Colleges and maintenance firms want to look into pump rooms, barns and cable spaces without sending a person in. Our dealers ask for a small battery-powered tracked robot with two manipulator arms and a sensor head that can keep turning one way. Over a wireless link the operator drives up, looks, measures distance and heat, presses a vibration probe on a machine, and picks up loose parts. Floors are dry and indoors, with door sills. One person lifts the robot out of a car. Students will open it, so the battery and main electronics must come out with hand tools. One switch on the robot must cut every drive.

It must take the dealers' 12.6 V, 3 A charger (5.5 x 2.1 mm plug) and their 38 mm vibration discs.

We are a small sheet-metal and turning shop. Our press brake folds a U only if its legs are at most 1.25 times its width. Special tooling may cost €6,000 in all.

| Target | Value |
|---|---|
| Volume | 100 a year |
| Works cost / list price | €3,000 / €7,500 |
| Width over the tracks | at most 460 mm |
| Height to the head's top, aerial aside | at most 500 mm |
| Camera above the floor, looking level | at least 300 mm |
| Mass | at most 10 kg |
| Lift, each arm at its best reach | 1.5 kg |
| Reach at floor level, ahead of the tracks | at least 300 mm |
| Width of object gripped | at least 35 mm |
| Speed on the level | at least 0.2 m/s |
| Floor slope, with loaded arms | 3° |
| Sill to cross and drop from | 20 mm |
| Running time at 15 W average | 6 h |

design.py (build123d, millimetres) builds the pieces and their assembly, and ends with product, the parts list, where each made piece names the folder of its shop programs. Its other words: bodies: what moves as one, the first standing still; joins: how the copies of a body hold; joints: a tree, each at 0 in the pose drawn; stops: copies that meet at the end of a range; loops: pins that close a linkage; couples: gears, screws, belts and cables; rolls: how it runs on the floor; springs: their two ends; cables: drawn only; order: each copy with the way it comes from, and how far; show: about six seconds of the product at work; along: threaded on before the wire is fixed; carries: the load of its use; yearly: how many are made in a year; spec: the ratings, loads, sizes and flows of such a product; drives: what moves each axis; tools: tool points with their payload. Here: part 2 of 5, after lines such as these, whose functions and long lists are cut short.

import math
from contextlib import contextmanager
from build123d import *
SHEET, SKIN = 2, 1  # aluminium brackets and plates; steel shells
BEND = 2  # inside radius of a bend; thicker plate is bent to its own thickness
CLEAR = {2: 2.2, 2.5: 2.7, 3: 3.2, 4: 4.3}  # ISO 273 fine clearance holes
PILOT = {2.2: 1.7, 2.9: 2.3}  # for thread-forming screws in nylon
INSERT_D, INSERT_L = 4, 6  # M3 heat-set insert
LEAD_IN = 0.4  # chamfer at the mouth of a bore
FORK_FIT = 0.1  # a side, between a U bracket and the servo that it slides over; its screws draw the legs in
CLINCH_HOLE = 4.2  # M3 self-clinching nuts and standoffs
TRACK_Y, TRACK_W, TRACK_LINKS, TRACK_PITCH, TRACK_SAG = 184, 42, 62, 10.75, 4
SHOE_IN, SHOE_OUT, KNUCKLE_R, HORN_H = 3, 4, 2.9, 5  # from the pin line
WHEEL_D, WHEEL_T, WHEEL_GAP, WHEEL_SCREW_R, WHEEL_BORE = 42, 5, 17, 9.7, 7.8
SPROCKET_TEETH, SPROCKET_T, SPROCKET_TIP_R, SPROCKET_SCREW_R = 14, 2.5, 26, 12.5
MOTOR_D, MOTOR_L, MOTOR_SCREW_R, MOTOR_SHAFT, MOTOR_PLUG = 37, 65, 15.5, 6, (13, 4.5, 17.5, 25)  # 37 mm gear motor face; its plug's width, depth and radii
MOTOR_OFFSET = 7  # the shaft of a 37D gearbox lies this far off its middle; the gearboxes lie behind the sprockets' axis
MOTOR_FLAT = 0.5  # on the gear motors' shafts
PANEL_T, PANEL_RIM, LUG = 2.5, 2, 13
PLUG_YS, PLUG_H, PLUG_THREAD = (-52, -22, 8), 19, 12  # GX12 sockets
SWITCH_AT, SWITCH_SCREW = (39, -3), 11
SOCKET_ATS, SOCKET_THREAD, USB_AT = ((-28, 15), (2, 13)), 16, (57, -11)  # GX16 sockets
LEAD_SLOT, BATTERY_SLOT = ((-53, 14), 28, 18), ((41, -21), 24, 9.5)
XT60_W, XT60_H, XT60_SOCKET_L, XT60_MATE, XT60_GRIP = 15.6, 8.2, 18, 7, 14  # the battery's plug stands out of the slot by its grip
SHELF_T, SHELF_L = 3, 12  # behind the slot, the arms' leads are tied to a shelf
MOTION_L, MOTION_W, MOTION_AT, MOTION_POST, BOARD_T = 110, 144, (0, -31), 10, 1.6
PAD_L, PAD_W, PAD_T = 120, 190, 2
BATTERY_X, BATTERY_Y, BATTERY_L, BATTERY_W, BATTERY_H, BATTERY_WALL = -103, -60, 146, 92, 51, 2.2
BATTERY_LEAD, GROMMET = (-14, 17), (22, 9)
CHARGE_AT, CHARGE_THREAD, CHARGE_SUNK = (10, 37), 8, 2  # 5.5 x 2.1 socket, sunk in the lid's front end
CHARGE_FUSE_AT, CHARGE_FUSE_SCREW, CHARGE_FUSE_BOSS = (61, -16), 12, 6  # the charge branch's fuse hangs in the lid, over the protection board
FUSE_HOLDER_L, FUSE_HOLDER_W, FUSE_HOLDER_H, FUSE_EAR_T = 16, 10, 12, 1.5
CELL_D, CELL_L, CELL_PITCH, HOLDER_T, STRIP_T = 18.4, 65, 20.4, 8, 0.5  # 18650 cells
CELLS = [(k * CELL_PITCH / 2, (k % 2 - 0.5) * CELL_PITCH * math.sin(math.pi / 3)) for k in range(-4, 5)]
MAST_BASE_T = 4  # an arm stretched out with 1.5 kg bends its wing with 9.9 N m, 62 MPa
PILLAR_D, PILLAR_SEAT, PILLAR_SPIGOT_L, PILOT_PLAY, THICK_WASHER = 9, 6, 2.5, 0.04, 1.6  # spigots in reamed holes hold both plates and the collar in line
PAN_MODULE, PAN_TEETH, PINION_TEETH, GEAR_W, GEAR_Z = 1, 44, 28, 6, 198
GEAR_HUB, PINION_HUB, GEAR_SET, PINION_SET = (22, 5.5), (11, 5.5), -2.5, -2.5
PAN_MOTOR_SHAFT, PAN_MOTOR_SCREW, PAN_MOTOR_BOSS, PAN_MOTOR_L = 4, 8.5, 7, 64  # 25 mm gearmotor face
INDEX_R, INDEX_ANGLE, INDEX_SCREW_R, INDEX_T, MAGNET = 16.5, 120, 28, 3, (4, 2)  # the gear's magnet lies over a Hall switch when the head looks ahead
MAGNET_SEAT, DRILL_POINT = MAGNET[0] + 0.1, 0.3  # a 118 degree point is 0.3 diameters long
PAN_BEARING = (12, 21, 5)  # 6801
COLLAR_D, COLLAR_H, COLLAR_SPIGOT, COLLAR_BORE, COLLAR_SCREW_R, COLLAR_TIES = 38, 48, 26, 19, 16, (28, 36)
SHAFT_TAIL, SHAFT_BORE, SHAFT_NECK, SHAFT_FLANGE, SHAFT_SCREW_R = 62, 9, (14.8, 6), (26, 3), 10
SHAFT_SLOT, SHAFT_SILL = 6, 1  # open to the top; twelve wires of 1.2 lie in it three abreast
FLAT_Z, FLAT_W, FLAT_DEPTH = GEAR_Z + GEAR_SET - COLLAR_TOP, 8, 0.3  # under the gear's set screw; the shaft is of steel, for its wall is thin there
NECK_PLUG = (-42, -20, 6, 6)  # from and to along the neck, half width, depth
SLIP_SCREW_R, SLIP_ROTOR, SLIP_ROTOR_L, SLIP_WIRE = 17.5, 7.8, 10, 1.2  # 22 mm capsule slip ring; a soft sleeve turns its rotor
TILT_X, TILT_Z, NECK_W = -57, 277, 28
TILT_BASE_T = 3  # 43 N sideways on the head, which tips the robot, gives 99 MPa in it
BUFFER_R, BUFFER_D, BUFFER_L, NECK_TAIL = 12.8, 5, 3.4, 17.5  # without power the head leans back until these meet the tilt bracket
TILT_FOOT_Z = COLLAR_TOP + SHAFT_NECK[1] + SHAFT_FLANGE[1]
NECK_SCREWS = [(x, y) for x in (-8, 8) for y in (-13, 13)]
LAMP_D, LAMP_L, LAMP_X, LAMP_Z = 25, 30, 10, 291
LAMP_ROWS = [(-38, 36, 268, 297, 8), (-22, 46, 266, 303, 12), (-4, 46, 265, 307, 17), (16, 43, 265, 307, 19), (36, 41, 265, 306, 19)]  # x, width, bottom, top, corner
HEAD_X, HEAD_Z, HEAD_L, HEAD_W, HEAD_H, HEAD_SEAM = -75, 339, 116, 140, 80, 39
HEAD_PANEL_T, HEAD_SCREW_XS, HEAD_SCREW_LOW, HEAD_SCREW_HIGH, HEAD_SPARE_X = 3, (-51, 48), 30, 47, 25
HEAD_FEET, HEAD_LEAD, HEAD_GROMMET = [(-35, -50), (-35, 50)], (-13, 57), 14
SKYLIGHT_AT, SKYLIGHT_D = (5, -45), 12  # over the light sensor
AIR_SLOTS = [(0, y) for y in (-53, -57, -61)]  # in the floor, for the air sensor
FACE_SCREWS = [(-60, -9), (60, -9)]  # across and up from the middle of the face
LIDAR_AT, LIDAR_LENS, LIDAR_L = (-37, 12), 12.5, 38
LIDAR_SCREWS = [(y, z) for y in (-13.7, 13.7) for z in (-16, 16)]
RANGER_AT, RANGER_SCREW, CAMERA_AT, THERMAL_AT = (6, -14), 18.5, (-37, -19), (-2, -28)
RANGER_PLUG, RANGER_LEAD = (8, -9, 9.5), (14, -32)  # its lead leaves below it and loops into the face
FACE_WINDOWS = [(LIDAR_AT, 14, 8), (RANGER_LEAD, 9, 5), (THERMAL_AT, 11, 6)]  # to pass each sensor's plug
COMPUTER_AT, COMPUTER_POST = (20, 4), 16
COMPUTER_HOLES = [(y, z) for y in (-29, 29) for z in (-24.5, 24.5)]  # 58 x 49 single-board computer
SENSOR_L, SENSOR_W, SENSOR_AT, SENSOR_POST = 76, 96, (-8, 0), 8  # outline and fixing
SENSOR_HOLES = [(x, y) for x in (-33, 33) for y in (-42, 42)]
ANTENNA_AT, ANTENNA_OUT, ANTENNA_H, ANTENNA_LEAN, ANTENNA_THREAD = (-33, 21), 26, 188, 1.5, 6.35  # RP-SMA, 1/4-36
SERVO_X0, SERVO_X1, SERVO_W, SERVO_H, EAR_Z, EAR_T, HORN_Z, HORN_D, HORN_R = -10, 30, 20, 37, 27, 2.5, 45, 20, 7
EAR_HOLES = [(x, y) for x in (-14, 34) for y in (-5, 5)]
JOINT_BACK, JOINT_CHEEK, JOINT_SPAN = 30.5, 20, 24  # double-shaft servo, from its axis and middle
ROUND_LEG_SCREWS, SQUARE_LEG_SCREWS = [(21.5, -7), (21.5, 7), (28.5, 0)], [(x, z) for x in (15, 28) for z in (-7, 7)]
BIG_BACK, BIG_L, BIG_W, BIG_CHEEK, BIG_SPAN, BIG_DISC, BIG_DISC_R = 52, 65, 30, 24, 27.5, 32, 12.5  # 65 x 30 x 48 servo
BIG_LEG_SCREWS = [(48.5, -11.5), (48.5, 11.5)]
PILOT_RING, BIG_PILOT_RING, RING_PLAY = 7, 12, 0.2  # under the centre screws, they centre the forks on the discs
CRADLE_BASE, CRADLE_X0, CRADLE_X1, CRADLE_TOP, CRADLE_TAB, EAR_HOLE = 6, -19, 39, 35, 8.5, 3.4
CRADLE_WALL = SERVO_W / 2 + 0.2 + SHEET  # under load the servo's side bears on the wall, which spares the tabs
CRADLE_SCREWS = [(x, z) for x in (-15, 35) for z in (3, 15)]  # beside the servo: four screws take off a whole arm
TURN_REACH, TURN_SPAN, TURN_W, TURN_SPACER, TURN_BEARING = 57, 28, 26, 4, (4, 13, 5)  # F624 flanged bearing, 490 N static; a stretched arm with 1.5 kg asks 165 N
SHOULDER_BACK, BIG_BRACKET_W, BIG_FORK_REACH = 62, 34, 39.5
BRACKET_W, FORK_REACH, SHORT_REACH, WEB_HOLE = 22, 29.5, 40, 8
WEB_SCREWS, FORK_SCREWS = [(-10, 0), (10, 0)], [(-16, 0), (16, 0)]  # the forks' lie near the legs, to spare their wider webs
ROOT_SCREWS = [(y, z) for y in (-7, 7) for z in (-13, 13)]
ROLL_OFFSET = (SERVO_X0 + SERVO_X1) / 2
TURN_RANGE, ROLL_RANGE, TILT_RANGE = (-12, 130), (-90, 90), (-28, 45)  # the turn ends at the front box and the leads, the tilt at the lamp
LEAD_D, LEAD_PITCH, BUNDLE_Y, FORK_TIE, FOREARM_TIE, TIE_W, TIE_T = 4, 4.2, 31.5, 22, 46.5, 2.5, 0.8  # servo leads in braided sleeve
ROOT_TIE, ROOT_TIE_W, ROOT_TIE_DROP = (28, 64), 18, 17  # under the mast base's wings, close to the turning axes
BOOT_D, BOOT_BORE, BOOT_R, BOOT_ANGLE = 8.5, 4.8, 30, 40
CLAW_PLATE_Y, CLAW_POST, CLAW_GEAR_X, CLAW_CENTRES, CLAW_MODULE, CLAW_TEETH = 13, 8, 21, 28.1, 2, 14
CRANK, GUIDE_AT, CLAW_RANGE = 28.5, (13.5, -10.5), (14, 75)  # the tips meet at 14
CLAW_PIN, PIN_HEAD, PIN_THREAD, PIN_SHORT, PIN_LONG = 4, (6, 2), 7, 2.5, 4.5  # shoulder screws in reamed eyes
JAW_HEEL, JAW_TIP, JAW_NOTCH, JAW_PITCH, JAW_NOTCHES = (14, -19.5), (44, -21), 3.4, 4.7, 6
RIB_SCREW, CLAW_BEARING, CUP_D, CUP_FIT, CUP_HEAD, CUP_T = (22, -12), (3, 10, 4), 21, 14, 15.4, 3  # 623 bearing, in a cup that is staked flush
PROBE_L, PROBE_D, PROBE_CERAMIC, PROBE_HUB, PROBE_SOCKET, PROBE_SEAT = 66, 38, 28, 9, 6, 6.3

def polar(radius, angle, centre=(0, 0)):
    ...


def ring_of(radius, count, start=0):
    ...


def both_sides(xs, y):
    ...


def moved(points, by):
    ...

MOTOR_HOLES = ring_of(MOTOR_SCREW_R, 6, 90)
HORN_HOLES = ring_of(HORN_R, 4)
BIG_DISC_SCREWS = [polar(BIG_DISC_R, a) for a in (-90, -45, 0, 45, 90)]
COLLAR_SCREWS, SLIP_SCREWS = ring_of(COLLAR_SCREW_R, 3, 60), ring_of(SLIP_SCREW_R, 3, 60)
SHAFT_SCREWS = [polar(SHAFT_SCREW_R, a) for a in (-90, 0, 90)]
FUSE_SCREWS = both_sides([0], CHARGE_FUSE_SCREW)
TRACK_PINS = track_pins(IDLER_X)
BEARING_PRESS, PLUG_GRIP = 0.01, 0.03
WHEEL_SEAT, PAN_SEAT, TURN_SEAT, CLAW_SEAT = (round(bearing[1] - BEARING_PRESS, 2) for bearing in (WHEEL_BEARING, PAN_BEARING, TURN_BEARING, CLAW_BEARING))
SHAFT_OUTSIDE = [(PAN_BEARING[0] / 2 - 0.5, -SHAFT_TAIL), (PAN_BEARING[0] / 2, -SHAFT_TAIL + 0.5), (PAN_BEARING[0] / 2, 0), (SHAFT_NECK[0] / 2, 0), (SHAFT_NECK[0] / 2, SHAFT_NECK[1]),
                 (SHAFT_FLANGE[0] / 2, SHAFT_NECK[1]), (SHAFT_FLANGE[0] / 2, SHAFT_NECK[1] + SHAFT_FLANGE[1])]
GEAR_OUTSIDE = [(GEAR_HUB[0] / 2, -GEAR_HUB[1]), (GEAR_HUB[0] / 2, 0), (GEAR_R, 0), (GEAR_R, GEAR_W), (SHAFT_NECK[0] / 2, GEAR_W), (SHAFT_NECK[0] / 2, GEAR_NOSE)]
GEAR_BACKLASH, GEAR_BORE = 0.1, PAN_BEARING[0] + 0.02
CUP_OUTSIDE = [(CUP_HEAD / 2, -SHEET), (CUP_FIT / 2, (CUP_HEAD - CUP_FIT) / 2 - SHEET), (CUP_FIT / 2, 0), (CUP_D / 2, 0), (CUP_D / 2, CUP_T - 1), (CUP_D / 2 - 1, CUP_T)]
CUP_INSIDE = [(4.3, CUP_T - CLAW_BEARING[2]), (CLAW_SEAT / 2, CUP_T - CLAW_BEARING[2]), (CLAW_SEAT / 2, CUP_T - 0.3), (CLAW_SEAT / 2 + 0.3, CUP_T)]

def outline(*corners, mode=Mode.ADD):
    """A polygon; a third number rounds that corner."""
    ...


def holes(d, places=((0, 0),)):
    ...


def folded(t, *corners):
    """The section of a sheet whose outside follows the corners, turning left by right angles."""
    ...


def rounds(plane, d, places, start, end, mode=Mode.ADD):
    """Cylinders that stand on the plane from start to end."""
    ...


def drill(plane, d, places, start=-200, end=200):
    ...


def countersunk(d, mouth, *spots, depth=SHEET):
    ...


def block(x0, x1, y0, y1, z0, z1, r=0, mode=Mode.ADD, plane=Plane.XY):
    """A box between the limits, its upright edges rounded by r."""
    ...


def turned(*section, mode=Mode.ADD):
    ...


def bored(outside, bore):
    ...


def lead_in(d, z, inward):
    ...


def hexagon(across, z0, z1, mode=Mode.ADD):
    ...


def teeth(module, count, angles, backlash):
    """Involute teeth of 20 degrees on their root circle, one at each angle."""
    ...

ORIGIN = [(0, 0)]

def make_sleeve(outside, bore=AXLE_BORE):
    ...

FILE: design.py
def make_pan_shaft():
    """z = 0 is the shoulder on the upper bearing. The head's wires leave by the slot at the back."""
    with BuildPart() as shaft:
        bored(SHAFT_OUTSIDE, SHAFT_BORE)
        drill(Plane.XY, 3, SHAFT_SCREWS, SHAFT_NECK[1], 20)
        block(-SHAFT_FLANGE[0], 0, -SHAFT_SLOT / 2, SHAFT_SLOT / 2, SHAFT_SILL, 20, 0, Mode.SUBTRACT)
        lead_in(SHAFT_BORE, -SHAFT_TAIL, 1)
        block(PAN_BEARING[0] / 2 - FLAT_DEPTH, 20, -10, 10, FLAT_Z - FLAT_W / 2, FLAT_Z + FLAT_W / 2, 0, Mode.SUBTRACT)
    return shaft.part


def make_gear(outside, bore, count, set_z):
    """A spur gear with a hub and an M3 set screw; z = 0 is the underside of the teeth."""
    with BuildPart() as gear:
        bored(outside, bore)
        lead_in(bore, outside[0][1], 1)
        with BuildSketch():
            Circle(PAN_MODULE * count)
            with BuildSketch(mode=Mode.SUBTRACT):
                teeth(PAN_MODULE, count, [360 * k / count for k in range(count)], GEAR_BACKLASH)
        extrude(amount=GEAR_W, mode=Mode.SUBTRACT)
        drill(Plane.YZ, 3, [(0, set_z)], 0, 20)
    return gear.part


def make_pan_gear():
    spot = polar(INDEX_R, INDEX_ANGLE)
    with BuildPart() as gear:
        add(make_gear(GEAR_OUTSIDE, GEAR_BORE, PAN_TEETH, GEAR_SET))
        with BuildSketch(Plane((*spot, 0), x_dir=(1, 0, 0), z_dir=(0, -1, 0))) as pocket:
            outline((0, 0), (MAGNET_SEAT / 2, 0), (MAGNET_SEAT / 2, MAGNET[1]), (0, MAGNET[1] + DRILL_POINT * MAGNET_SEAT))
        revolve(pocket.sketch, Axis((*spot, 0), (0, 0, 1)), mode=Mode.SUBTRACT)
    return gear.part


def make_tilt_base():
    """From the pan axis, z = 0 on the shaft's flange."""
    back, up = TILT_X + SHORT_REACH, TILT_Z - TILT_FOOT_Z
    with BuildPart() as base:
        with BuildSketch(Plane.XZ):
            folded(TILT_BASE_T, (back, up + BRACKET_W / 2 - 1), (back, 0), (15, 0))
        extrude(amount=15, both=True)
        drill(Plane.XY, CLEAR[3], SHAFT_SCREWS)
        drill(Plane.YZ, CLEAR[3], moved(WEB_SCREWS, (0, up)))
    return base.part


def make_lamp_housing():
    wall, front = TILT_X + SHORT_REACH + TILT_BASE_T, LAMP_ROWS[-1][0]
    with BuildPart() as housing:
        for x, width, low, high, corner in LAMP_ROWS:
            with BuildSketch(Plane.YZ.offset(x)):
                with Locations((0, (low + high) / 2)):
                    RectangleRounded(width, high - low, corner)
        loft()
        block(LAMP_ROWS[0][0] - 1, wall, -30, 30, 0, TILT_Z + BRACKET_W / 2 + 0.6, 0, Mode.SUBTRACT)
        block(wall, 16, -15.5, 15.5, 0, TILT_FOOT_Z + TILT_BASE_T + 3.2, 0, Mode.SUBTRACT)
        drill(Plane.YZ, 35, [(0, 285.5)], front - 5, front + 1)
        drill(Plane.YZ, LAMP_D + 0.2, [(0, LAMP_Z)], LAMP_X, front + 1)
        drill(Plane.YZ, LAMP_D - 5, [(0, LAMP_Z)], wall + 9, LAMP_X)
        drill(Plane.YZ, 6, [(0, LAMP_Z)], wall - 11, LAMP_X)
        drill(Plane.YZ, INSERT_D, moved(WEB_SCREWS, (0, TILT_Z)), wall, wall + INSERT_L + 1.5)
    return housing.part


def fork(reach, half_span, width):
    """A U whose legs end in half rounds about the y axis; its web's outside lies at x = reach."""
    with BuildSketch() as section:
        folded(SHEET, (-width / 2 - 1, -half_span - SHEET), (reach, -half_span - SHEET), (reach, half_span + SHEET), (-width / 2 - 1, half_span + SHEET))
    extrude(section.sketch, width / 2, both=True)
    with BuildSketch(Plane.XZ) as scrap:
        Rectangle(width, 2 * width, align=(Align.MAX, Align.CENTER))
        holes(width)
    extrude(scrap.sketch, half_span + SHEET, both=True, mode=Mode.SUBTRACT)


def web_holes(screws):
    drill(Plane.YZ, WEB_HOLE, ORIGIN, 20, 100)
    drill(Plane.YZ, CLEAR[3], screws, 20, 100)


def make_neck_leg():
    # The neck's fork is too deep for the brake, so it is two angles
    with BuildPart() as neck:
        fork(HEAD_Z - TILT_Z, JOINT_SPAN, NECK_W)
        block(-NECK_W, 100, -0.5, 50, -NECK_W, NECK_W, 0, Mode.SUBTRACT)
        with BuildSketch(Plane.XZ.offset(JOINT_SPAN)):
            outline((0, NECK_W / 2), (-7, NECK_W / 2, 10), (-NECK_TAIL, 4, 6), (-NECK_TAIL, -4, 6), (-7, -NECK_W / 2, 10), (0, -NECK_W / 2))
        extrude(amount=SHEET)
        drill(Plane.XZ, 3, [(-BUFFER_R, 0)])
        drill(Plane.XZ, WEB_HOLE, ORIGIN)
        drill(Plane.XZ, CLEAR[2.5], HORN_HOLES)
        drill(Plane.YZ, CLEAR[3], [(y, x) for x, y in NECK_SCREWS], 20, 100)
    return neck.part


def make_neck_cover():
    top, x, y = HEAD_Z - TILT_Z - SHEET, NECK_W / 2, JOINT_SPAN - 0.3
    with BuildPart() as cover:
        with BuildSketch(Plane.XZ):
            outline((-x, 19), (0, 19), (x, 35), (x, top), (-x, top))
        extrude(amount=y, both=True)
        chamfer(cover.edges().filter_by(Axis.X).group_by(Axis.Z)[-1], BEND)
        block(-x + 2, x - 2, -y + 2, y - 2, 0, top - INSERT_L - 3, 2, Mode.SUBTRACT)
        drill(Plane.XY, INSERT_D, NECK_SCREWS, top - INSERT_L - 1.5, top)
    return cover.part


def make_head_tray():
    y = HEAD_W / 2
    with BuildPart() as tray:
        with BuildSketch(Plane.YZ):
            folded(SKIN, (-y, HEAD_SEAM - 0.2), (-y, 0), (y, 0), (y, HEAD_SEAM - 0.2))
        extrude(amount=HEAD_L / 2, both=True)
        drill(Plane.XZ, CLEAR[3], [(x, HEAD_SCREW_LOW) for x in HEAD_SCREW_XS])
        drill(Plane.XZ, 3, [(HEAD_SPARE_X, HEAD_SCREW_LOW + 1)])
        drill(Plane.XY, CLEAR[3], moved(NECK_SCREWS, (TILT_X - HEAD_X, 0)))
        drill(Plane.XY, CLINCH_HOLE, moved(SENSOR_HOLES, SENSOR_AT))
        drill(Plane.XY, HEAD_GROMMET, [HEAD_LEAD])
        with BuildSketch():
            with Locations(*AIR_SLOTS):
                SlotOverall(30, 2)
        extrude(amount=SKIN, mode=Mode.SUBTRACT)
    return tray.part


def make_head_cover():
    y = HEAD_W / 2
    with BuildPart() as cover:
        with BuildSketch(Plane.YZ):
            folded(SKIN, (y, HEAD_SEAM + 0.2), (y, HEAD_H), (-y, HEAD_H), (-y, HEAD_SEAM + 0.2))
        extrude(amount=HEAD_L / 2, both=True)
        drill(Plane.XZ, CLEAR[2.5], [(x, HEAD_SCREW_HIGH) for x in HEAD_SCREW_XS])
        drill(Plane.XY, SKYLIGHT_D + 0.4, [SKYLIGHT_AT])
    return cover.part


def head_frame(depth, screw):
    """A lip inside the shells with a lug on each side; x across, y up, z into the head."""
    x, y = HEAD_W / 2 - SKIN, HEAD_H / 2 - SKIN
    low, high = HEAD_SCREW_LOW - HEAD_H / 2, HEAD_SCREW_HIGH - HEAD_H / 2
    block(-x + 0.2, x - 0.2, -y + 0.2, y - 0.2, 0, 4, 3)
    block(-x + 2.7, x - 2.7, -y + 2.7, y - 2.7, 0, 4, 1, Mode.SUBTRACT)
    for s in (-1, 1):
        block(s * (x - LUG), s * x, low - 5, high + 5, 0, depth)
        drill(Plane.YZ, PILOT[2.9], [(low, screw)], s * (x - 6), s * x)
        drill(Plane.YZ, PILOT[2.2], [(high, screw)], s * (x - 6.5), s * x)


def make_head_back():
    with BuildPart() as back:
        head_frame(LUG, HEAD_L / 2 + HEAD_SCREW_XS[0])
        block(-HEAD_W / 2 - 0.5, HEAD_W / 2 + 0.5, -HEAD_H / 2 - 0.5, HEAD_H / 2 + 0.5, -HEAD_PANEL_T, 0, 4)
        fillet(back.edges().group_by(Axis.Z)[0], 2)
        rounds(Plane.XY, 13, [ANTENNA_AT], 0, 2.5)
        with BuildSketch():  # the pocket keeps the antenna's socket from turning
            with Locations(ANTENNA_AT):
                RegularPolygon(4.1, 6, major_radius=False)
        extrude(amount=2.5, mode=Mode.SUBTRACT)
        drill(Plane.XY, 6.5, [ANTENNA_AT])
    return back.part


def make_head_frame():
    # x is the head's -y. Behind the face, it takes the side screws and carries the computer
    posts = [(-y, z) for y, z in moved(COMPUTER_HOLES, COMPUTER_AT)]
    with BuildPart() as frame:
        head_frame(LUG, HEAD_L / 2 - HEAD_PANEL_T - HEAD_SCREW_XS[1])
        drill(Plane.XY, PILOT[2.9], FACE_SCREWS, 0, 9)
        for x, y in posts:
            block(x - 3, x + 3, y, math.copysign(HEAD_H / 2 - SKIN - 1, y), 0, 4)
        rounds(Plane.XY, 6.4, posts, 0, COMPUTER_POST)
        drill(Plane.XY, PILOT[2.2], posts, COMPUTER_POST - 8, COMPUTER_POST)
    return frame.part


def make_head_face():
    """x is the head's y, y is up, z = 0 is its inner face."""
    with BuildPart() as face:
        with BuildSketch():
            RectangleRounded(HEAD_W - 2 * SKIN - 0.4, HEAD_H - 2 * SKIN - 0.4, 2.5)
            holes(CLEAR[3], FACE_SCREWS + moved(LIDAR_SCREWS, LIDAR_AT) + moved([(-RANGER_SCREW, 0), (RANGER_SCREW, 0)], RANGER_AT))
            for at, length, width in FACE_WINDOWS:
                with Locations(at):
                    RectangleRounded(length, width, 1.5, mode=Mode.SUBTRACT)
            holes(12.2, [CAMERA_AT])
        extrude(amount=HEAD_PANEL_T)
    return face.part


# Arms

def make_cradle(screw):
    """About the servo's axis, z = 0 at its bottom; its foot takes screws of that size. It is symmetric, so the servo goes in either way round."""
    tabs = ((CRADLE_X0, CRADLE_X0 + CRADLE_TAB), (CRADLE_X1 - CRADLE_TAB, CRADLE_X1))
    with BuildPart() as cradle:
        with BuildSketch(Plane.YZ.offset(CRADLE_X0)):
            folded(SHEET, (-12, -CRADLE_BASE), (CRADLE_WALL, -CRADLE_BASE), (CRADLE_WALL, EAR_Z), (-10, EAR_Z))
        extrude(amount=CRADLE_X1 - CRADLE_X0)
        block(tabs[0][1], tabs[1][0], -20, 20, EAR_Z - 6, EAR_Z, 0, Mode.SUBTRACT)
        block(tabs[0][1] + SHEET, tabs[1][0] - SHEET, EAR_Z - 10, CRADLE_TOP, -CRADLE_WALL, SHEET - CRADLE_WALL, 3, plane=Plane.XZ)
        drill(Plane.XY, EAR_HOLE, EAR_HOLES, 10, 40)
        drill(Plane.XY, CLEAR[screw], [(0, 0), (2 * ROLL_OFFSET, 0)], -10, 0)
        drill(Plane.XZ, CLEAR[3], CRADLE_SCREWS + [(-7, 12), (ROLL_OFFSET, 12), (27, 12)] + [(x, z) for x in (0, 20) for z in (5, 19, 29)])
        drill(Plane.XZ, 7, [(0, 12), (20, 12), (ROLL_OFFSET, 26)])
    return cradle.part


def make_turn_bracket():
    """The leg at -y goes on the horn, the other holds the bearing."""
    with BuildPart() as bracket:
        fork(TURN_REACH, TURN_SPAN, TURN_W)
        drill(Plane.XZ, TURN_SEAT, ORIGIN, -50, 0)
        drill(Plane.XZ, 7, ORIGIN, 0, 50)
        drill(Plane.XZ, CLEAR[3], HORN_HOLES, 0, 50)
        drill(Plane.XZ, CLEAR[3], [(20, 0), (38, 0)])
        web_holes([(z, y) for y, z in ROOT_SCREWS])
    return bracket.part


def make_shoulder_bracket():
    """From the shoulder axis; x points back along the servo."""
    end, y, z = SHOULDER_BACK - 29, BIG_CHEEK + FORK_FIT + SHEET, BIG_BRACKET_W / 2
    with BuildPart() as bracket:
        with BuildSketch():
            folded(SHEET, (end, -y), (SHOULDER_BACK, -y), (SHOULDER_BACK, y), (end, y))
        extrude(amount=z, both=True)
        with BuildSketch(Plane.XZ):
            Rectangle(2 * SHOULDER_BACK + 2, 4 * z)
            outline((end + 0.5, -z, 2.5), (SHOULDER_BACK + 1, -z), (SHOULDER_BACK + 1, z), (end + 0.5, z, 2.5), (end + 0.5, 7, 2), (end + 12, 7, 6.5), (end + 12, -7, 6.5), (end + 0.5, -7, 2), mode=Mode.SUBTRACT)
            with Locations(*BIG_LEG_SCREWS, (end + 17, 0), (end + 5, -12), (end + 5, 12)):
                Circle(CLEAR[2.5] / 2)
        extrude(amount=y, both=True, mode=Mode.SUBTRACT)
        web_holes(ROOT_SCREWS)
    return bracket.part


def make_shoulder_fork():
    """Each leg covers half of its disc."""
    with BuildPart() as bracket:
        fork(BIG_FORK_REACH, BIG_SPAN + FORK_FIT, BIG_BRACKET_W)
        with BuildSketch(Plane.XZ):
            outline((-4, -20), (-4, 20), (-20, 20), (-20, -20))
            Circle((BIG_PILOT_RING + RING_PLAY) / 2)
        extrude(amount=BIG_SPAN + FORK_FIT + SHEET, both=True, mode=Mode.SUBTRACT)
        drill(Plane.XZ, CLEAR[2.5], BIG_DISC_SCREWS)
        web_holes(FORK_SCREWS)
    return bracket.part


def make_fork():
    with BuildPart() as bracket:
        fork(FORK_REACH, JOINT_SPAN + FORK_FIT, BRACKET_W)
        drill(Plane.XZ, PILOT_RING + RING_PLAY, ORIGIN)
        drill(Plane.XZ, CLEAR[2.5], HORN_HOLES)
        drill(Plane.XZ, 2, [polar(8, -45), polar(8, 45)])
        web_holes(FORK_SCREWS)
    return bracket.part


def make_short_bracket():
    """From the servo's axis, x along its case. The round leg, at -y, lies on the driving side."""
    centre, y, z = ROUND_LEG_SCREWS[0][0], JOINT_CHEEK + FORK_FIT + SHEET, BRACKET_W / 2
    with BuildPart() as bracket:
        with BuildSketch():
            folded(SHEET, (centre - z - 1, -y), (SHORT_REACH, -y), (SHORT_REACH, y), (centre - z - 1, y))
        extrude(amount=z, both=True)
        with BuildSketch(Plane.XZ):
            Rectangle(2 * centre, 4 * z)
            holes(BRACKET_W, [(centre, 0)])
        extrude(amount=y, mode=Mode.SUBTRACT)
        with BuildSketch(Plane.XZ):
            Rectangle(2 * centre, 4 * z)
            outline((centre - z, -z, 3), (centre + 1, -z), (centre + 1, z), (centre - z, z, 3), mode=Mode.SUBTRACT)
        extrude(amount=-y, mode=Mode.SUBTRACT)
        drill(Plane.XZ, 8.5, [(centre, 0)])
        drill(Plane.XZ, CLEAR[2], ROUND_LEG_SCREWS + [(centre - HORN_R, 0)], 0, y)
        drill(Plane.XZ, CLEAR[2], SQUARE_LEG_SCREWS, -y, 0)
        web_holes(WEB_SCREWS)
    return bracket.part


def make_tilt_bracket():
    """Like the short bracket; the square ends of its legs stop the neck's buffers."""
    end, y, z = polar(BUFFER_R, TILT_RANGE[1] - 90)[0] + BUFFER_D / 2, JOINT_CHEEK + FORK_FIT + SHEET, BRACKET_W / 2
    with BuildPart() as bracket:
        with BuildSketch():
            folded(SHEET, (end, -y), (SHORT_REACH, -y), (SHORT_REACH, y), (end, y))
        extrude(amount=z, both=True)
        fillet(bracket.edges().filter_by(Axis.Y).group_by(Axis.X)[0], 1)
        drill(Plane.XZ, 8.5, [(ROUND_LEG_SCREWS[0][0], 0)])
        drill(Plane.XZ, CLEAR[2], ROUND_LEG_SCREWS, 0, y)
        drill(Plane.XZ, CLEAR[2], SQUARE_LEG_SCREWS, -y, 0)
        web_holes(WEB_SCREWS)
    return bracket.part


CLAW_DRIVE, CLAW_IDLE = (CLAW_GEAR_X, -CLAW_CENTRES / 2), (CLAW_GEAR_X, CLAW_CENTRES / 2)
CLAW_EARS = [(CLAW_DRIVE[0] + y, CLAW_DRIVE[1] + x) for x, y in EAR_HOLES]
CLAW_GUIDES = [(CLAW_GEAR_X + GUIDE_AT[0], s * (CLAW_CENTRES / 2 + GUIDE_AT[1])) for s in (-1, 1)]
CLAW_FLANGE_HOLES = ring_of(HORN_R, 4, 45)


def make_claw_plate():
    """From the roll horn's face; the gears lie on its -y side, the servo behind."""
    root, flange = SHEET + BEND, 11
    with BuildPart() as plate:
        with BuildSketch():
            folded(SHEET, (root + 1, CLAW_PLATE_Y + SHEET), (0, CLAW_PLATE_Y + SHEET), (0, -10))
        extrude(amount=flange, both=True)
        with BuildSketch(Plane.XZ.offset(-CLAW_PLATE_Y)):
            outline((root + 1, -22, 3), (12, -33, 3), (31, -33, 3), (34, -12, 4), (39, -7, 3), (39, 7, 3), (34, 12, 4), (31, 24.5, 3), (root + 1, 24.5, 5))
            holes(HORN_D + 1, [CLAW_DRIVE])
            holes(CLEAR[3], CLAW_EARS)
            holes(3, CLAW_GUIDES)  # tapped
            holes(3, [CLAW_IDLE])  # plain, for the clinch stud
        extrude(amount=-SHEET)
        drill(Plane.YZ, 6, ORIGIN, 0, SHEET)
        drill(Plane.YZ, CLEAR[3], CLAW_FLANGE_HOLES, 0, SHEET)
    return plate.part


def crank_blank(first_tooth):
    """x along the crank, y away from the other jaw."""
    step = 360 / CLAW_TEETH
    teeth(CLAW_MODULE, CLAW_TEETH, [first_tooth - k * step for k in range(8)], 0.1)
    outline((0, -8), (9, -9.5, 2), (13, -7, 3), (18.5, -8, 2), (21, -12, 2), (26.5, -12, 2), (29, -7, 2), (34, -3, 3), (34, 4, 3), (29, 6.5, 3), (4, 13, 2), (0, 8))
    outline((13, 8.6, 0.6), (15, 3, 1), (22, 2, 1), (24, 5.7, 0.6), mode=Mode.SUBTRACT)
    holes(4.2, [(17, -3)])
    holes(5.5, [(23.7, -6.8)])
    holes(CLAW_PIN, [(CRANK, 0)])


def make_driven_crank():
    with BuildPart() as crank:
        with BuildSketch():
            crank_blank(-85 + 180 / CLAW_TEETH)
            holes(6.5)
            holes(CLEAR[3], HORN_HOLES)
        extrude(amount=SHEET / 2, both=True)
    return crank.part


def make_idle_crank():
    with BuildPart() as crank:
        with BuildSketch():
            crank_blank(-85)
        extrude(amount=SHEET / 2, both=True)
        countersunk(CUP_FIT, CUP_HEAD, Pos(0, 0, -SHEET / 2) * Rot(180, 0, 0))
    return crank.part

def make_bearing_cup(outside=CUP_OUTSIDE):
    with BuildPart() as cup:
        turned(*outside, *CUP_INSIDE[::-1], (CUP_INSIDE[0][0], outside[0][1]))
    return cup.part


def make_guide_link():
    with BuildPart() as link:
        with BuildSketch():
            SlotCenterPoint((CRANK / 2, 0), (CRANK, 0), 3.6)
            with Locations((0, 0), (CRANK, 0)):
                Circle(3.4)
            holes(CLAW_PIN, [(0, 0), (CRANK, 0)])
        extrude(amount=SHEET / 2, both=True)
    return link.part


def serrate():
    """Notches along the gripping edge, out to the tip."""
    slope = (JAW_TIP[1] - JAW_HEEL[1]) / (JAW_TIP[0] - JAW_HEEL[0])
    backs = [JAW_PITCH * (k + 1) - JAW_NOTCH / 2 for k in range(JAW_NOTCHES)]
    holes(JAW_NOTCH, [(JAW_TIP[0] - back, JAW_TIP[1] - slope * back - 0.2) for back in backs])


def make_finger():
    """From the crank pin; the gripping edge faces -y."""
    with BuildPart() as finger:
        with BuildSketch():
            outline((-5, 5, 4), (-5, -5, 4), (7, -6, 4), (9, -14, 2), JAW_HEEL, JAW_TIP, (44, -17.5), (16, -2.5, 4), (2, 5, 4))
            serrate()
            holes(3, [(0, 0), RIB_SCREW])
            holes(CLAW_PIN, [GUIDE_AT])
        extrude(amount=SHEET / 2, both=True)
    return finger.part


def make_finger_back():
    """A second row of teeth behind the guide link, which makes the jaw 6.4 wide."""
    with BuildPart() as back:
        with BuildSketch():
            outline((9, -5, 3), (9, -14, 2), JAW_HEEL, JAW_TIP, (44, -17.5), (20.5, -5, 4))
            serrate()
            holes(3, [GUIDE_AT])
            holes(CLEAR[3], [RIB_SCREW])
        extrude(amount=SHEET / 2, both=True)
    return back.part


def make_finger_rib():
    with BuildPart() as rib:
        with BuildSketch():
            outline((12, -0.5, 0.5), (12, -5.5, 1), (17.2, -7.5, 1), (18.5, -16, 2), (41, -18.6, 0.5), (43, -17, 0.5), (16, -2.5, 4))
            holes(CLEAR[3], [RIB_SCREW])
        extrude(amount=SHEET / 2, both=True)
    return rib.part


def make_probe_stem():
    """z along the stem from the claw servo's middle; its foot lies on the servo's bottom, at y = 0."""
    with BuildPart() as stem:
        block(-5, 5, 0, 7, 6, PROBE_L, 2)
        block(-7, 7, 0, 2.5, -SERVO_W / 2, SERVO_W / 2 + 2.7, 1)
        block(-7, 7, -9, 2.5, SERVO_W / 2 + 0.2, SERVO_W / 2 + 2.7, 1)
        drill(Plane.XZ, PILOT[2.2], [(0, PROBE_L - PROBE_SOCKET / 2)])
    return stem.part


def make_probe_hub():
    """One screw holds it on the stem, so that probes can be changed."""
    with BuildPart() as hub:
        turned((0, 0), (7, 0), (7, PROBE_HUB - 1.5), (12, PROBE_HUB - 1.5), (12, PROBE_HUB), (0, PROBE_HUB))
        block(-5.25, 5.25, -3.75, 3.75, 0, PROBE_SOCKET, 2.25, Mode.SUBTRACT)
        block(-7, 7, PROBE_SEAT, 8, 0, PROBE_SOCKET, 0, Mode.SUBTRACT)
        drill(Plane.XZ, CLEAR[2.5], [(0, PROBE_SOCKET / 2)], -8, 0)
    return hub.part


# Bought parts, to their catalogue sizes

def shank(d, length):
    return [(0, -length), (0.38 * d, -length), (d / 2, 0.12 * d - length), (d / 2, 0)]


def cross_recess(d, top):
    for x, y in ((0.5 * d, 0.11 * d), (0.11 * d, 0.5 * d)):
        block(-x, x, -y, y, top - 0.4 * d, top, 0, Mode.SUBTRACT)


def make_cap_screw(d, length):
    r = {3: 2.75, 4: 3.5, 5: 4.25}[d]
    with BuildPart() as screw:
        turned(*shank(d, length), (r, 0), (r, 0.9 * d), (0.9 * r, d), (0, d))
        hexagon(d - 0.5 - 0.5 * (d > 3), 0.45 * d, d, Mode.SUBTRACT)
    return screw.part


def make_button_screw(d, length):
    r, top = 0.95 * d, 0.55 * d
    with BuildPart() as screw:
        turned(*shank(d, length), (r, 0), (r, 0.15 * top), (0.8 * r, 0.62 * top), (0.42 * r, top), (0, top))
        hexagon(0.64 * d, 0.4 * top, top, Mode.SUBTRACT)
    return screw.part


def make_pan_screw(d, length):
    r, top = {2: (2, 1.6), 2.5: (2.5, 2.1), 3: (2.8, 2.4), 4: (4, 3.1)}[d]
    with BuildPart() as screw:
        turned(*shank(d, length), (r, 0), (r, 0.45 * top), (0.6 * r, top), (0, top))
        cross_recess(d, top)
    return screw.part


def make_tapping_screw(d, length):
    r, top = 0.95 * d, 0.83 * d
    with BuildPart() as screw:
        turned((0, -length), (0.1 * d, -length), (d / 2, 0.8 * d - length), (d / 2, 0), (r, 0), (r, 0.55 * top), (0.65 * r, top), (0, top))
        cross_recess(d, top)
    return screw.part


def make_shoulder_screw(length):
    r, head = CLAW_PIN / 2 - 0.015, PIN_HEAD[0] / 2
    with BuildPart() as screw:
        turned(*[(x, z - length) for x, z in shank(3, PIN_THREAD)], (r, -length), (r, 0), (head, 0), (head, PIN_HEAD[1] - 0.3), (head - 0.3, PIN_HEAD[1]), (0, PIN_HEAD[1]))
        hexagon(2, 0.5, PIN_HEAD[1], Mode.SUBTRACT)
    return screw.part


def make_set_screw(d, length):
    with BuildPart() as screw:
        turned(*shank(d, length), (0, 0))
        hexagon(d / 2, -0.39 * length, 0, Mode.SUBTRACT)
    return screw.part


def make_nut(d, locking=False):
    across = {3: 5.5, 4: 7}[d]
    with BuildPart() as nut:
        hexagon(across, 0, 0.8 * d)
        if locking:
            turned((0, 0.8 * d), (0.47 * across, 0.8 * d), (0.4 * across, d + 1), (0, d + 1))
        drill(Plane.XY, d, ORIGIN)
    return nut.part


def make_ring(bore, outside, start, end):
    return make_sleeve([(outside / 2, start), (outside / 2, end)], bore)


def make_standoff(d, length, stud=0):
    """Hexagon brass spacer on z = 0, tapped through, or tapped at the top with a stud below."""
    with BuildPart() as standoff:
        hexagon({3: 5, 4: 7}[d], 0, length)
        if stud:
            turned(*shank(d, stud), (0, 0))
        drill(Plane.XY, d, ORIGIN, length - 10 if stud else 0, length)
    return standoff.part


def make_clinch_nut():
    return make_sleeve([(CLINCH_HOLE / 2, -0.9), (CLINCH_HOLE / 2, 0), (3.15, 0), (3.15, 1.5)], 3)


def make_stud(length):
    with BuildPart() as stud:
        turned((0, 0), (1.5, 0), (1.5, length - 0.36), (1.15, length), (0, length))
    return stud.part


def race(bearing):
    return bearing[0] + 0.32 * (bearing[1] - bearing[0])


def make_inner_ring(bearing):
    return make_ring(bearing[0], race(bearing), 0, bearing[2])


def make_outer_ring(bearing, flange=0):
    """With its two shields, which lie just under the faces."""
    inside, outside, width = race(bearing) / 2 + 0.1, bearing[1] / 2, bearing[2]
    lip = outside - 0.55
    with BuildPart() as ring:
        turned((inside, 0.2), (lip, 0.2), (lip, 0), (outside, 0), (outside, width), (lip, width), (lip, width - 0.2), (inside, width - 0.2))
        if flange:
            turned((lip, 0), (outside + 1, 0), (outside + 1, flange), (lip, flange))
    return ring.part


def make_track():
    """The closed loop of links as seen from the right, z across."""
    p, half = TRACK_PITCH, TRACK_W / 2
    window = (WHEEL_GAP / 2 - 0.4, WHEEL_GAP / 2 + SPROCKET_T + 0.4)
    with BuildPart() as link:
        rounds(Plane.XY, 2 * KNUCKLE_R, ORIGIN, -half, half)
        for z0, z1 in ((-window[0], window[0]), (window[1], half - 1.5), (1.5 - half, -window[1])):
            block(1.5, p - 1.5, -1.5, SHOE_IN, z0, z1)
            block(p / 2 - 1.3, p / 2 + 1.3, -SHOE_OUT, -1.5, z0 + 1, z1 - 1)
        with BuildSketch():
            outline((p / 2 - 2.6, SHOE_IN), (p / 2 + 2.6, SHOE_IN), (p / 2 + 1.1, SHOE_IN + HORN_H), (p / 2 - 1.1, SHOE_IN + HORN_H))
        extrude(amount=window[0] - 0.5, both=True)
    with BuildPart() as track:
        with Locations(*[Pos(*a) * Rot(0, 0, math.degrees(math.atan2(b[1] - a[1], b[0] - a[0]))) for a, b in zip(TRACK_PINS, TRACK_PINS[1:])]):
            add(link.part)
    return track.part


def make_motor_plug(tight=PLUG_GRIP):
    width, depth, inner, outer = MOTOR_PLUG
    with BuildPart() as plug:
        block(-width / 2 - tight, width / 2 + tight, inner, outer, 4 - MOTOR_L - depth / 2, 4 - MOTOR_L + depth / 2, 0.5)
    return plug.part


def make_track_motor(side):
    """Gearbox, motor and encoder cap with its socket, from the middle of the mounting face. On the left the motor and its cap are turned half round on the gearbox."""
    shaft = [(-side * MOTOR_OFFSET, 0)]
    with BuildPart() as motor:
        rounds(Plane.XY, MOTOR_D, ORIGIN, -27, 0)
        rounds(Plane.XY, 33, ORIGIN, -52, -27)
        rounds(Plane.XY, 35, ORIGIN, -MOTOR_L, -52)
        block(-7.5, 7.5, 15, 20, -MOTOR_L, -MOTOR_L + 8)
        add(make_motor_plug(tight=0), mode=Mode.SUBTRACT)
        rounds(Plane.XY, 12, shaft, 0, 6)
        drill(Plane.XY, MOTOR_SHAFT + 0.06, shaft, -10, 6)
        drill(Plane.XY, 3, MOTOR_HOLES, -5, 0)
    return motor.part


def make_motor_shaft(d, start, length):
    """With its flat toward -x."""
    with BuildPart() as shaft:
        rounds(Plane.XY, d, ORIGIN, -10, length)
        block(-d, MOTOR_FLAT - d / 2, -d, d, start, length, 0, Mode.SUBTRACT)
    return shaft.part


def make_pan_motor():
    with BuildPart() as motor:
        boss = (PAN_MOTOR_BOSS - PILOT_PLAY) / 2
        turned((0, -PAN_MOTOR_L), (11.5, -PAN_MOTOR_L), (11.5, -52), (12.2, -52), (12.2, -21), (12.5, -21), (12.5, 0), (boss, 0), (boss, 2.5), (0, 2.5))
        drill(Plane.XY, PAN_MOTOR_SHAFT + 0.06, ORIGIN, -10, 3)
        drill(Plane.XY, 3, both_sides([0], PAN_MOTOR_SCREW), -5, 0)
    return motor.part


def make_index_switch():
    """From the pan axis, x along it."""
    with BuildPart() as switch:
        block(INDEX_R - 4, INDEX_SCREW_R + 4, -3.5, 3.5, 0, INDEX_T, 1.5)
        drill(Plane.XY, CLEAR[3], [(INDEX_SCREW_R, 0)])
    return switch.part


def make_magnet():
    with BuildPart() as magnet:
        rounds(Plane.XY, MAGNET[0], ORIGIN, 0, MAGNET[1])
        chamfer(magnet.edges().filter_by(GeomType.CIRCLE), 0.15)
    return magnet.part


def make_cap(bore, outside, depth, length):
    """Open at z = 0."""
    with BuildPart() as cap:
        rounds(Plane.XY, outside, ORIGIN, 0, length)
        drill(Plane.XY, bore, ORIGIN, 0, depth)
    return cap.part


def make_slip_ring():
    with BuildPart() as ring:
        turned((0, -26), (11, -26), (11, -2.5), (22.2, -2.5), (22.2, 0), (0, 0))
        drill(Plane.XY, SLIP_ROTOR + 0.06, ORIGIN, -8, 0)
        drill(Plane.XY, CLEAR[3], SLIP_SCREWS)
    return ring.part


def make_rod(d, start, end):
    with BuildPart() as rod:
        rounds(Plane.XY, d, ORIGIN, start, end)
    return rod.part


def make_probe_disc():
    """The ceramic lies on the hub, under the brass."""
    with BuildPart() as disc:
        turned((0, 0), (PROBE_CERAMIC / 2, 0), (PROBE_CERAMIC / 2, 0.3), (PROBE_D / 2, 0.3), (PROBE_D / 2, 0.7), (0, 0.7))
    return disc.part


def make_servo(seams):
    y = SERVO_W / 2
    corners = both_sides((SERVO_X0 + 2.8, SERVO_X1 - 2.8), y - 2.8)
    with BuildPart() as case:
        block(SERVO_X0, SERVO_X1, -y, y, 0, SERVO_H, 1.5)
        chamfer(case.edges().group_by(Axis.Z)[0], 0.8)
        for z in seams:
            block(SERVO_X0 - 1, SERVO_X1 + 1, -y - 1, y + 1, z, z + 0.4, 0, Mode.SUBTRACT)
            block(SERVO_X0 + 0.4, SERVO_X1 - 0.4, -y + 0.4, y - 0.4, z, z + 0.4, 1.1)
        block(SERVO_X0 - 7.5, SERVO_X1 + 7.5, -y + 1, y - 1, EAR_Z, EAR_Z + EAR_T, 1.5)
        rounds(Plane.XY, 13, ORIGIN, SERVO_H, SERVO_H + 2)
        block(SERVO_X0 - 2, SERVO_X0, -LEAD_D / 2, LEAD_D / 2, 2, 6)
        drill(Plane.XY, EAR_HOLE, EAR_HOLES)
        drill(Plane.XY, 3.6, corners, 0, 1.5)
        rounds(Plane.XY, 3, corners, 0.2, 1.5)  # the heads of the case screws
        with BuildSketch():
            with Locations(*corners):
                Rectangle(2, 0.5)
                Rectangle(0.5, 2)
        extrude(amount=1, mode=Mode.SUBTRACT)
        drill(Plane.XY, 5.96, ORIGIN, SERVO_H - 6, HORN_Z)
    return case.part


def make_servo_horn():
    """The splined output with its disc horn."""
    with BuildPart() as horn:
        turned((0, SERVO_H - 6), (2.95, SERVO_H - 6), (2.95, SERVO_H + 2.4), (4.5, SERVO_H + 2.4), (4.5, HORN_Z - 2.5), (HORN_D / 2, HORN_Z - 2.5), (HORN_D / 2, HORN_Z), (0, HORN_Z))
        drill(Plane.XY, 3, HORN_HOLES, HORN_Z - 2.5, HORN_Z)
        drill(Plane.XY, 3, ORIGIN, HORN_Z - 7, HORN_Z)
    return horn.part


def twin_case(front, back, half_height, cheek):
    """Three case sections with their seams; the axis is y, and x runs back along the case. The cheeks' edges lead into the bracket."""
    block(front, back, -half_height, half_height, -cheek, cheek, 2, plane=Plane.XZ)
    chamfer(edges().filter_by(Plane.XZ), LEAD_IN)
    for y in (-0.45 * cheek, 0.45 * cheek):
        block(front - 1, back + 1, -half_height - 1, half_height + 1, y - 0.25, y + 0.25, 0, Mode.SUBTRACT, Plane.XZ)
        block(front + 0.4, back - 0.4, -half_height + 0.4, half_height - 0.4, y - 0.25, y + 0.25, 1.6, plane=Plane.XZ)
    drill(Plane.XZ, 5.96, ORIGIN)


def make_joint_servo():
    with BuildPart() as case:
        twin_case(JOINT_BACK - (SERVO_X1 - SERVO_X0), JOINT_BACK, SERVO_W / 2, JOINT_CHEEK)
        drill(Plane.XZ, 2, ROUND_LEG_SCREWS, JOINT_CHEEK - 5, JOINT_CHEEK)
        drill(Plane.XZ, 2, SQUARE_LEG_SCREWS, -JOINT_CHEEK, 5 - JOINT_CHEEK)
    return case.part


def make_shoulder_servo():
    with BuildPart() as case:
        twin_case(BIG_BACK - BIG_L, BIG_BACK, BIG_W / 2, BIG_CHEEK)
        for s in (-1, 1):
            drill(Plane.XZ, 2.5, BIG_LEG_SCREWS + [(24, -12), (24, 12)], s * (BIG_CHEEK - 5), s * BIG_CHEEK)
            drill(Plane.XZ, 4, [(19, 0)], s * (BIG_CHEEK - 0.5), s * BIG_CHEEK)
    return case.part


def make_twin_output(cheek, span, d, places):
    """The output shaft with a disc at each end, whose rim leads into the fork."""
    with BuildPart() as output:
        rounds(Plane.XZ, 5.9, ORIGIN, -span, span)
        for s in (-1, 1):
            rounds(Plane.XZ, 9, ORIGIN, s * (cheek + 0.05), s * span)
            rounds(Plane.XZ, d, ORIGIN, s * (span - 2.8), s * span)
            chamfer(output.edges().filter_by(GeomType.CIRCLE).group_by(Axis((0, 0, 0), (0, s, 0)))[0], 0.6)
            drill(Plane.XZ, 2.5, places, s * (span - 2.8), s * span)
            drill(Plane.XZ, 3, ORIGIN, s * (span - 7), s * span)
    return output.part


def make_cell():
    with BuildPart() as cell:
        r = CELL_D / 2
        turned((0, 0), (r - 0.4, 0), (r, 0.5), (r, CELL_L - 1.7), (r - 0.4, CELL_L - 1.2), (3.3, CELL_L - 1.2), (3.3, CELL_L), (0, CELL_L))
    return cell.part


def make_cell_strip(count):
    """Joins the first cells of the row: three at a pole, six between two groups."""
    cells = CELLS[:count]
    with BuildPart() as strip:
        with BuildSketch():
            for a, b in zip(cells, cells[1:]):
                SlotCenterPoint(((a[0] + b[0]) / 2, (a[1] + b[1]) / 2), b, 8)
        extrude(amount=STRIP_T / 2, both=True)
    return strip.part


def make_module(length, width, places, d, parts):
    """A bought board with its larger parts: (x0, x1, y0, y1, height, fins)."""
    with BuildPart() as module:
        block(-length / 2, length / 2, -width / 2, width / 2, 0, BOARD_T, 2)
        for x0, x1, y0, y1, height, fins in parts:
            block(x0, x1, y0, y1, BOARD_T, BOARD_T + height)
            for k in range(fins):
                x = x0 + (x1 - x0) * (k + 1) / (fins + 1)
                block(x - 0.8, x + 0.8, y0, y1, BOARD_T + 3, BOARD_T + height, 0, Mode.SUBTRACT)
        drill(Plane.XY, d, places)
    return module.part


def make_pad(length, width):
    with BuildPart() as pad:
        block(-length / 2, length / 2, -width / 2, width / 2, 0, PAD_T, 2)
    return pad.part


def make_switch():
    with BuildPart() as switch:
        block(-6.5, 6.5, -8.5, 8.5, 0, 0.8, 1)
        block(-3, 3, -SWITCH_SCREW - 2.5, SWITCH_SCREW + 2.5, 0, 0.8, 2.5)
        block(-5.8, 5.8, -7.3, 7.3, -14, 0)
        block(-4.1, 4.1, -3.6, 3.6, -3, 0.8, 0, Mode.SUBTRACT)
        drill(Plane.XY, CLEAR[2.5], both_sides([0], SWITCH_SCREW))
    return switch.part


def make_switch_button():
    with BuildPart() as button:
        block(-4, 4, -3, 3, -3, 3.5, 1)
    return button.part


def make_angle_plug():
    """A panel socket with its right-angle plug in place; the lead leaves toward -y."""
    with BuildPart() as plug:
        turned((0, -9), (PLUG_THREAD / 2, -9), (PLUG_THREAD / 2, 0), (7.5, 0), (7.5, 3), (6, 3), (6, 5), (7, 5), (7, 13), (5.8, 13), (5.8, 25), (4.5, 26), (0, 26))
        for z in (6.5, 8.5, 10.5, 14.5, 16.5, 18.5, 20.5, 22.5):
            r = 6.5 if z < 13 else 5.3
            turned((r, z), (8, z), (8, z + 0.8), (r, z + 0.8), mode=Mode.SUBTRACT)
        rounds(Plane.XZ, 8.8, [(0, 19)], 0, 18)
    return plug.part


def make_round_plug():
    with BuildPart() as plug:
        turned((0, -9), (SOCKET_THREAD / 2, -9), (SOCKET_THREAD / 2, 0), (10, 0), (10, 3), (8, 3), (8, 5), (9, 5), (9, 13), (7.5, 13), (7.5, 20), (5, 26), (0, 26))
        drill(Plane.XY, 1.6, ring_of(9.2, 12), 5, 13)
    return plug.part


def make_battery_plug(tight=PLUG_GRIP):
    """XT60; z = 0 is the socket's mouth."""
    x, y = XT60_W / 2, XT60_H / 2
    with BuildPart() as plug:
        block(1 - x - tight, x - 1 + tight, 1 - y, y - 1, -XT60_MATE, 0, 1)
        block(-x, x, -y, y, 0, XT60_GRIP, 1)
        for z in (7, 9, 11):
            for s in (-1, 1):
                block(-x + 2, x - 2, s * (y - 0.5), s * y, z, z + 1, 0, Mode.SUBTRACT)
    return plug.part


def make_battery_socket():
    with BuildPart() as socket:
        block(-XT60_W / 2, XT60_W / 2, -XT60_H / 2, XT60_H / 2, -XT60_SOCKET_L, 0, 0.5)
        add(make_battery_plug(tight=0), mode=Mode.SUBTRACT)
    return socket.part


def make_charge_socket():
    with BuildPart() as socket:
        turned((0, -13), (3.25, -13), (3.25, -8), (CHARGE_THREAD / 2, -8), (CHARGE_THREAD / 2, 0), (5, 0), (5, 2), (2.8, 2), (2.8, -9), (1, -9), (1, -2), (0, -2))
    return socket.part


def make_blade_fuse(tight=PLUG_GRIP):
    """Mini blade fuse to ISO 8820-3, its blades in line along y; z = 0 is the holder's mouth."""
    with BuildPart() as fuse:
        block(-1.9 - tight, 1.9 + tight, -5.45, 5.45, -3, 5.8, 0.5)
        for s in (-1, 1):
            block(-0.4, 0.4, s * 2.65, s * 5.4, -10.5, -3)
    return fuse.part


def make_fuse_holder():
    x, y, pocket = FUSE_HOLDER_W / 2, FUSE_HOLDER_L / 2, make_blade_fuse(tight=0)
    with BuildPart() as holder:
        block(-x, x, -y, y, 0, FUSE_HOLDER_H, 1)
        block(-3.5, 3.5, -CHARGE_FUSE_SCREW - 3.5, CHARGE_FUSE_SCREW + 3.5, 0, FUSE_EAR_T, 3)
        drill(Plane.XY, CLEAR[3], FUSE_SCREWS)
        with Locations((0, 0, FUSE_HOLDER_H)):
            add(pocket, mode=Mode.SUBTRACT)
    return holder.part


def make_panel_nut(d, across, height):
    with BuildPart() as nut:
        hexagon(across, 0, height)
        drill(Plane.XY, d, ORIGIN)
    return nut.part


def make_data_socket():
    """Two spring wings catch behind the panel."""
    catch = -PANEL_T - 0.25
    with BuildPart() as socket:
        block(-6, 6, -5, 5, 0, 1.2, 1)
        block(-3, 3, -3.75, 3.75, -12, 0)
        with BuildSketch(Plane.XZ):
            for s in (-1, 1):
                outline(*[(s * x, z) for x, z in ((2.5, -12), (4.75, -12), (4.75, -7), (5.6, catch), (4.75, catch), (4.75, -1), (3.95, -1), (3.95, -10.5), (2.5, -10.5))][::s])
        extrude(amount=2.5, both=True)
    return socket.part


def make_lidar():
    """z = 0 lies on the head's face."""
    with BuildPart() as lidar:
        block(-25, 25, -11.5, 11.5, 0, 24, 6)
        block(-26, 26, -12, 12, 5, 5.4, 0, Mode.SUBTRACT)  # the back cover's seam
        block(-24.6, 24.6, -11.1, 11.1, 5, 5.4, 5.6)
        for x, y in LIDAR_SCREWS:
            block(x - 3.5, x + 3.5, math.copysign(8, y), y + math.copysign(3.5, y), 0, 13, 3)
        for s in (-1, 1):
            block(s * 0.5, s * 24.5, -11.5, 11.5, 24, LIDAR_L, 7)
        block(-5, 5, -6, 6, 24, LIDAR_L - 1)
        for d, depth in ((17, 4), (20, 1)):  # the lens seats and their bezels
            drill(Plane.XY, d, [(-LIDAR_LENS, 0), (LIDAR_LENS, 0)], LIDAR_L - depth, LIDAR_L)
        with BuildSketch(Plane.YZ.offset(24.1)):  # the ribbed panel in its left side
            with Locations((0, 22)), GridLocations(2, 0, 5, 1):
                Rectangle(1, 26)
        extrude(amount=1, mode=Mode.SUBTRACT)
        drill(Plane.XY, CLEAR[3], LIDAR_SCREWS)
    return lidar.part


def make_lens(d):
    with BuildPart() as lens:
        with BuildSketch(Plane.XZ):
            with BuildLine():
                Polyline((0, 3.5), (0, 0), (d / 2, 0), (d / 2, 1.5))
                TangentArc((0, 3.5), (d / 2, 1.5), tangent=(1, 0))
            make_face()
        revolve(axis=Axis.Z)
    return lens.part


def make_ranger():
    with BuildPart() as ranger:
        block(-RANGER_SCREW - 3.7, RANGER_SCREW + 3.7, -3.7, 3.7, 0, 1.5, 3.5)
        block(-14.7, 14.7, -6.5, 6.5, 0, 12)
        block(RANGER_PLUG[0] - 4, RANGER_PLUG[0] + 4, RANGER_PLUG[1], -6.5, RANGER_PLUG[2] - 2.5, RANGER_PLUG[2] + 2.5)
        for s in (-1, 1):
            block(s * 3.5, s * 14.7, -6.5, 6.5, 12, 23, 1)
        drill(Plane.XY, 9, [(-9, 0), (9, 0)], 21.5, 23)
        drill(Plane.XY, CLEAR[3], [(-RANGER_SCREW, 0), (RANGER_SCREW, 0)])
    return ranger.part


def make_camera():
    """A board camera whose M12 barrel passes the face; z = 0 lies on the face's inside."""
    with BuildPart() as camera:
        block(-9, 9, -8, 8, -9, 0, 1)
        turned((0, 0), (6, 0), (6, 20), (4, 20), (3, 18.5), (0, 18.5))
    return camera.part


def make_thermal_sensor():
    with BuildPart() as sensor:
        block(-7, 7, -6, 6, 0, 4, 1)
        turned((0, 4), (5, 4), (5, 15), (3.5, 15), (3.5, 14), (0, 14))
    return sensor.part


def make_antenna():
    """z = 0 is the knuckle; the stub runs along +x to the back panel."""
    with BuildPart() as whip:
        turned((0, -8), (6, -8), (6, 11), (6.8, 11), (7.2, 95, 60), (3.4, 135, 60), (3.2, ANTENNA_H, 2.5), (0, ANTENNA_H))
        turned((2.8, ANTENNA_H - 12), (4, ANTENNA_H - 12), (4, ANTENNA_H - 11), (2.8, ANTENNA_H - 11), mode=Mode.SUBTRACT)
        rounds(Plane.XZ, 3, ORIGIN, -6.4, 6.4)
    with BuildPart() as antenna:
        add(whip.part, rotation=(0, -ANTENNA_LEAN, 0))
        rounds(Plane.YZ, 8, ORIGIN, 0, 12)
        rounds(Plane.YZ, 13, ORIGIN, 12, ANTENNA_OUT - 2)
        drill(Plane.YZ, ANTENNA_THREAD, ORIGIN, ANTENNA_OUT - 10, ANTENNA_OUT)
    return antenna.part


def make_antenna_socket():
    with BuildPart() as socket:
        hexagon(8, -2.5, 0)
        rounds(Plane.XY, ANTENNA_THREAD, ORIGIN, 0, 11)
        rounds(Plane.XY, 4, ORIGIN, -7, -2.5)
    return socket.part


def make_lamp():
    with BuildPart() as lamp:
        turned((0, 0), (LAMP_D / 2, 0), (LAMP_D / 2, LAMP_L - 1), (LAMP_D / 2 - 1, LAMP_L), (9.5, LAMP_L), (9.5, LAMP_L - 4), (0, LAMP_L - 4))
    return lamp.part


def make_foot():
    with BuildPart() as foot:
        turned((0, -5), (6.7, -5), (8, 0), (0, 0))
    return foot.part


def make_boot():
    """Heat-shrink over a lead where it leaves its plug along z; it curves toward x."""
    with BuildPart() as boot:
        with BuildSketch():
            Circle(BOOT_D / 2)
            holes(BOOT_BORE)
        revolve(axis=Axis((BOOT_R, 0, 0), (0, 1, 0)), revolution_arc=BOOT_ANGLE)
    return boot.part


def make_grommet():
    """Oval; z = 0 is the wall's outside."""
    with BuildPart() as grommet:
        for grow, z0, z1, mode in ((0, -BATTERY_WALL, 0, Mode.ADD), (2, 0, 0.8, Mode.ADD), (1, -BATTERY_WALL - 0.8, -BATTERY_WALL, Mode.ADD), (-2.5, -5, 5, Mode.SUBTRACT)):
            with BuildSketch(Plane.XY.offset(z0)):
                SlotOverall(GROMMET[0] + grow, GROMMET[1] + grow)
            extrude(amount=z1 - z0, mode=mode)
    return grommet.part


def make_round_grommet():
    r = HEAD_GROMMET / 2
    return make_sleeve([(r + 1.5, -1.2), (r + 1.5, 0), (r, 0), (r, SKIN), (r + 1.5, SKIN), (r + 1.5, SKIN + 1.2)], LEAD_D + 1)


def make_skylight():
    with BuildPart() as window:
        turned((0, -1), (SKYLIGHT_D / 2 + 3, -1), (SKYLIGHT_D / 2 + 3, 0), (SKYLIGHT_D / 2, 0), (SKYLIGHT_D / 2, SKIN), (0, SKIN))
    return window.part


def make_lead_tie():
    """Round the shelf and the leads that lie on it."""
    x, y = LEAD_SLOT[1] / 2, LEAD_SLOT[2] / 2
    loop = lambda t: [(-x - t, -y - SHELF_T - t), (x + t, -y - SHELF_T - t), (x + t, y + t, 6 + t), (-x - t, y + t, 6 + t)]
    with BuildPart() as tie:
        with BuildSketch():
            outline(*loop(TIE_T))
            outline(*loop(0), mode=Mode.SUBTRACT)
        extrude(amount=TIE_W / 2, both=True)
        block(-2.2, 2.2, y + 0.2, y + 4, -2.2, 2.2, 0.5)
    return tie.part


def make_root_tie():
    """Through two holes in the mast base, whose underside lies at z = 0, and round an arm's leads below it."""
    y = (ROOT_TIE_W - TIE_T) / 2
    loop = lambda t: [(-y - t, -ROOT_TIE_DROP - t, 4 + t), (y + t, -ROOT_TIE_DROP - t, 4 + t), (y + t, MAST_BASE_T + t), (-y - t, MAST_BASE_T + t)]
    with BuildPart() as tie:
        with BuildSketch(Plane.YZ):
            outline(*loop(TIE_T))
            outline(*loop(0), mode=Mode.SUBTRACT)
        extrude(amount=TIE_W / 2, both=True)
        block(-2.2, 2.2, -2.2, 2.2, MAST_BASE_T + 0.2, MAST_BASE_T + 4, 0.5)
    return tie.part


def make_neck_plug():
    x0, x1, y, depth = NECK_PLUG
    with BuildPart() as plug:
        block(x0, x1, -y, y, -depth, 0, 1.5)
    return plug.part


def make_arm_tie(leg):
    """Round the bracket's leg, whose inner face lies at y = leg, and round the leads beside it."""
    z, top = BRACKET_W / 2, BUNDLE_Y + LEAD_PITCH + LEAD_D / 2 + 0.5
    loop = lambda t: [(leg - t, -z - t), (leg + SHEET, -z - t), (top + t, -8 - t, 3 + t), (top + t, 8 + t, 3 + t), (leg + SHEET, z + t), (leg - t, z + t)]
    with BuildPart() as tie:
        with BuildSketch(Plane.YZ):
            outline(*loop(TIE_T))
            outline(*loop(0), mode=Mode.SUBTRACT)
        extrude(amount=TIE_W / 2, both=True)
        block(-2.2, 2.2, leg + SHEET, leg + SHEET + 4.5, z + 0.2, z + 4, 0.5)
    return tie.part


def make_collar_tie():
    with BuildPart() as tie:
        bored([(COLLAR_D / 2 + 1, 0), (COLLAR_D / 2 + 1, 4)], COLLAR_D)
        block(COLLAR_D / 2 + 0.5, COLLAR_D / 2 + 4, -3, 3, -0.5, 4.5, 0.5)
    return tie.part


# Putting it together. Each copy is noted with its place, the body that carries it and its step of the order.

places, bodies, steps = {}, {"frame": []}, [[]]
joins, joints, stops, loops, couples, springs, drives, tools, wheels = ([] for _ in range(9))
WORLD, UP, DOWN = Location(), (0, 0, 1), (0, 0, -1)


def point(frame, *at):
    return [round(v, 4) for v in (frame * Pos(*at)).position]


def way(frame, *along):
    return [round(v, 6) for v in (frame * Pos(*along)).position - frame.position]
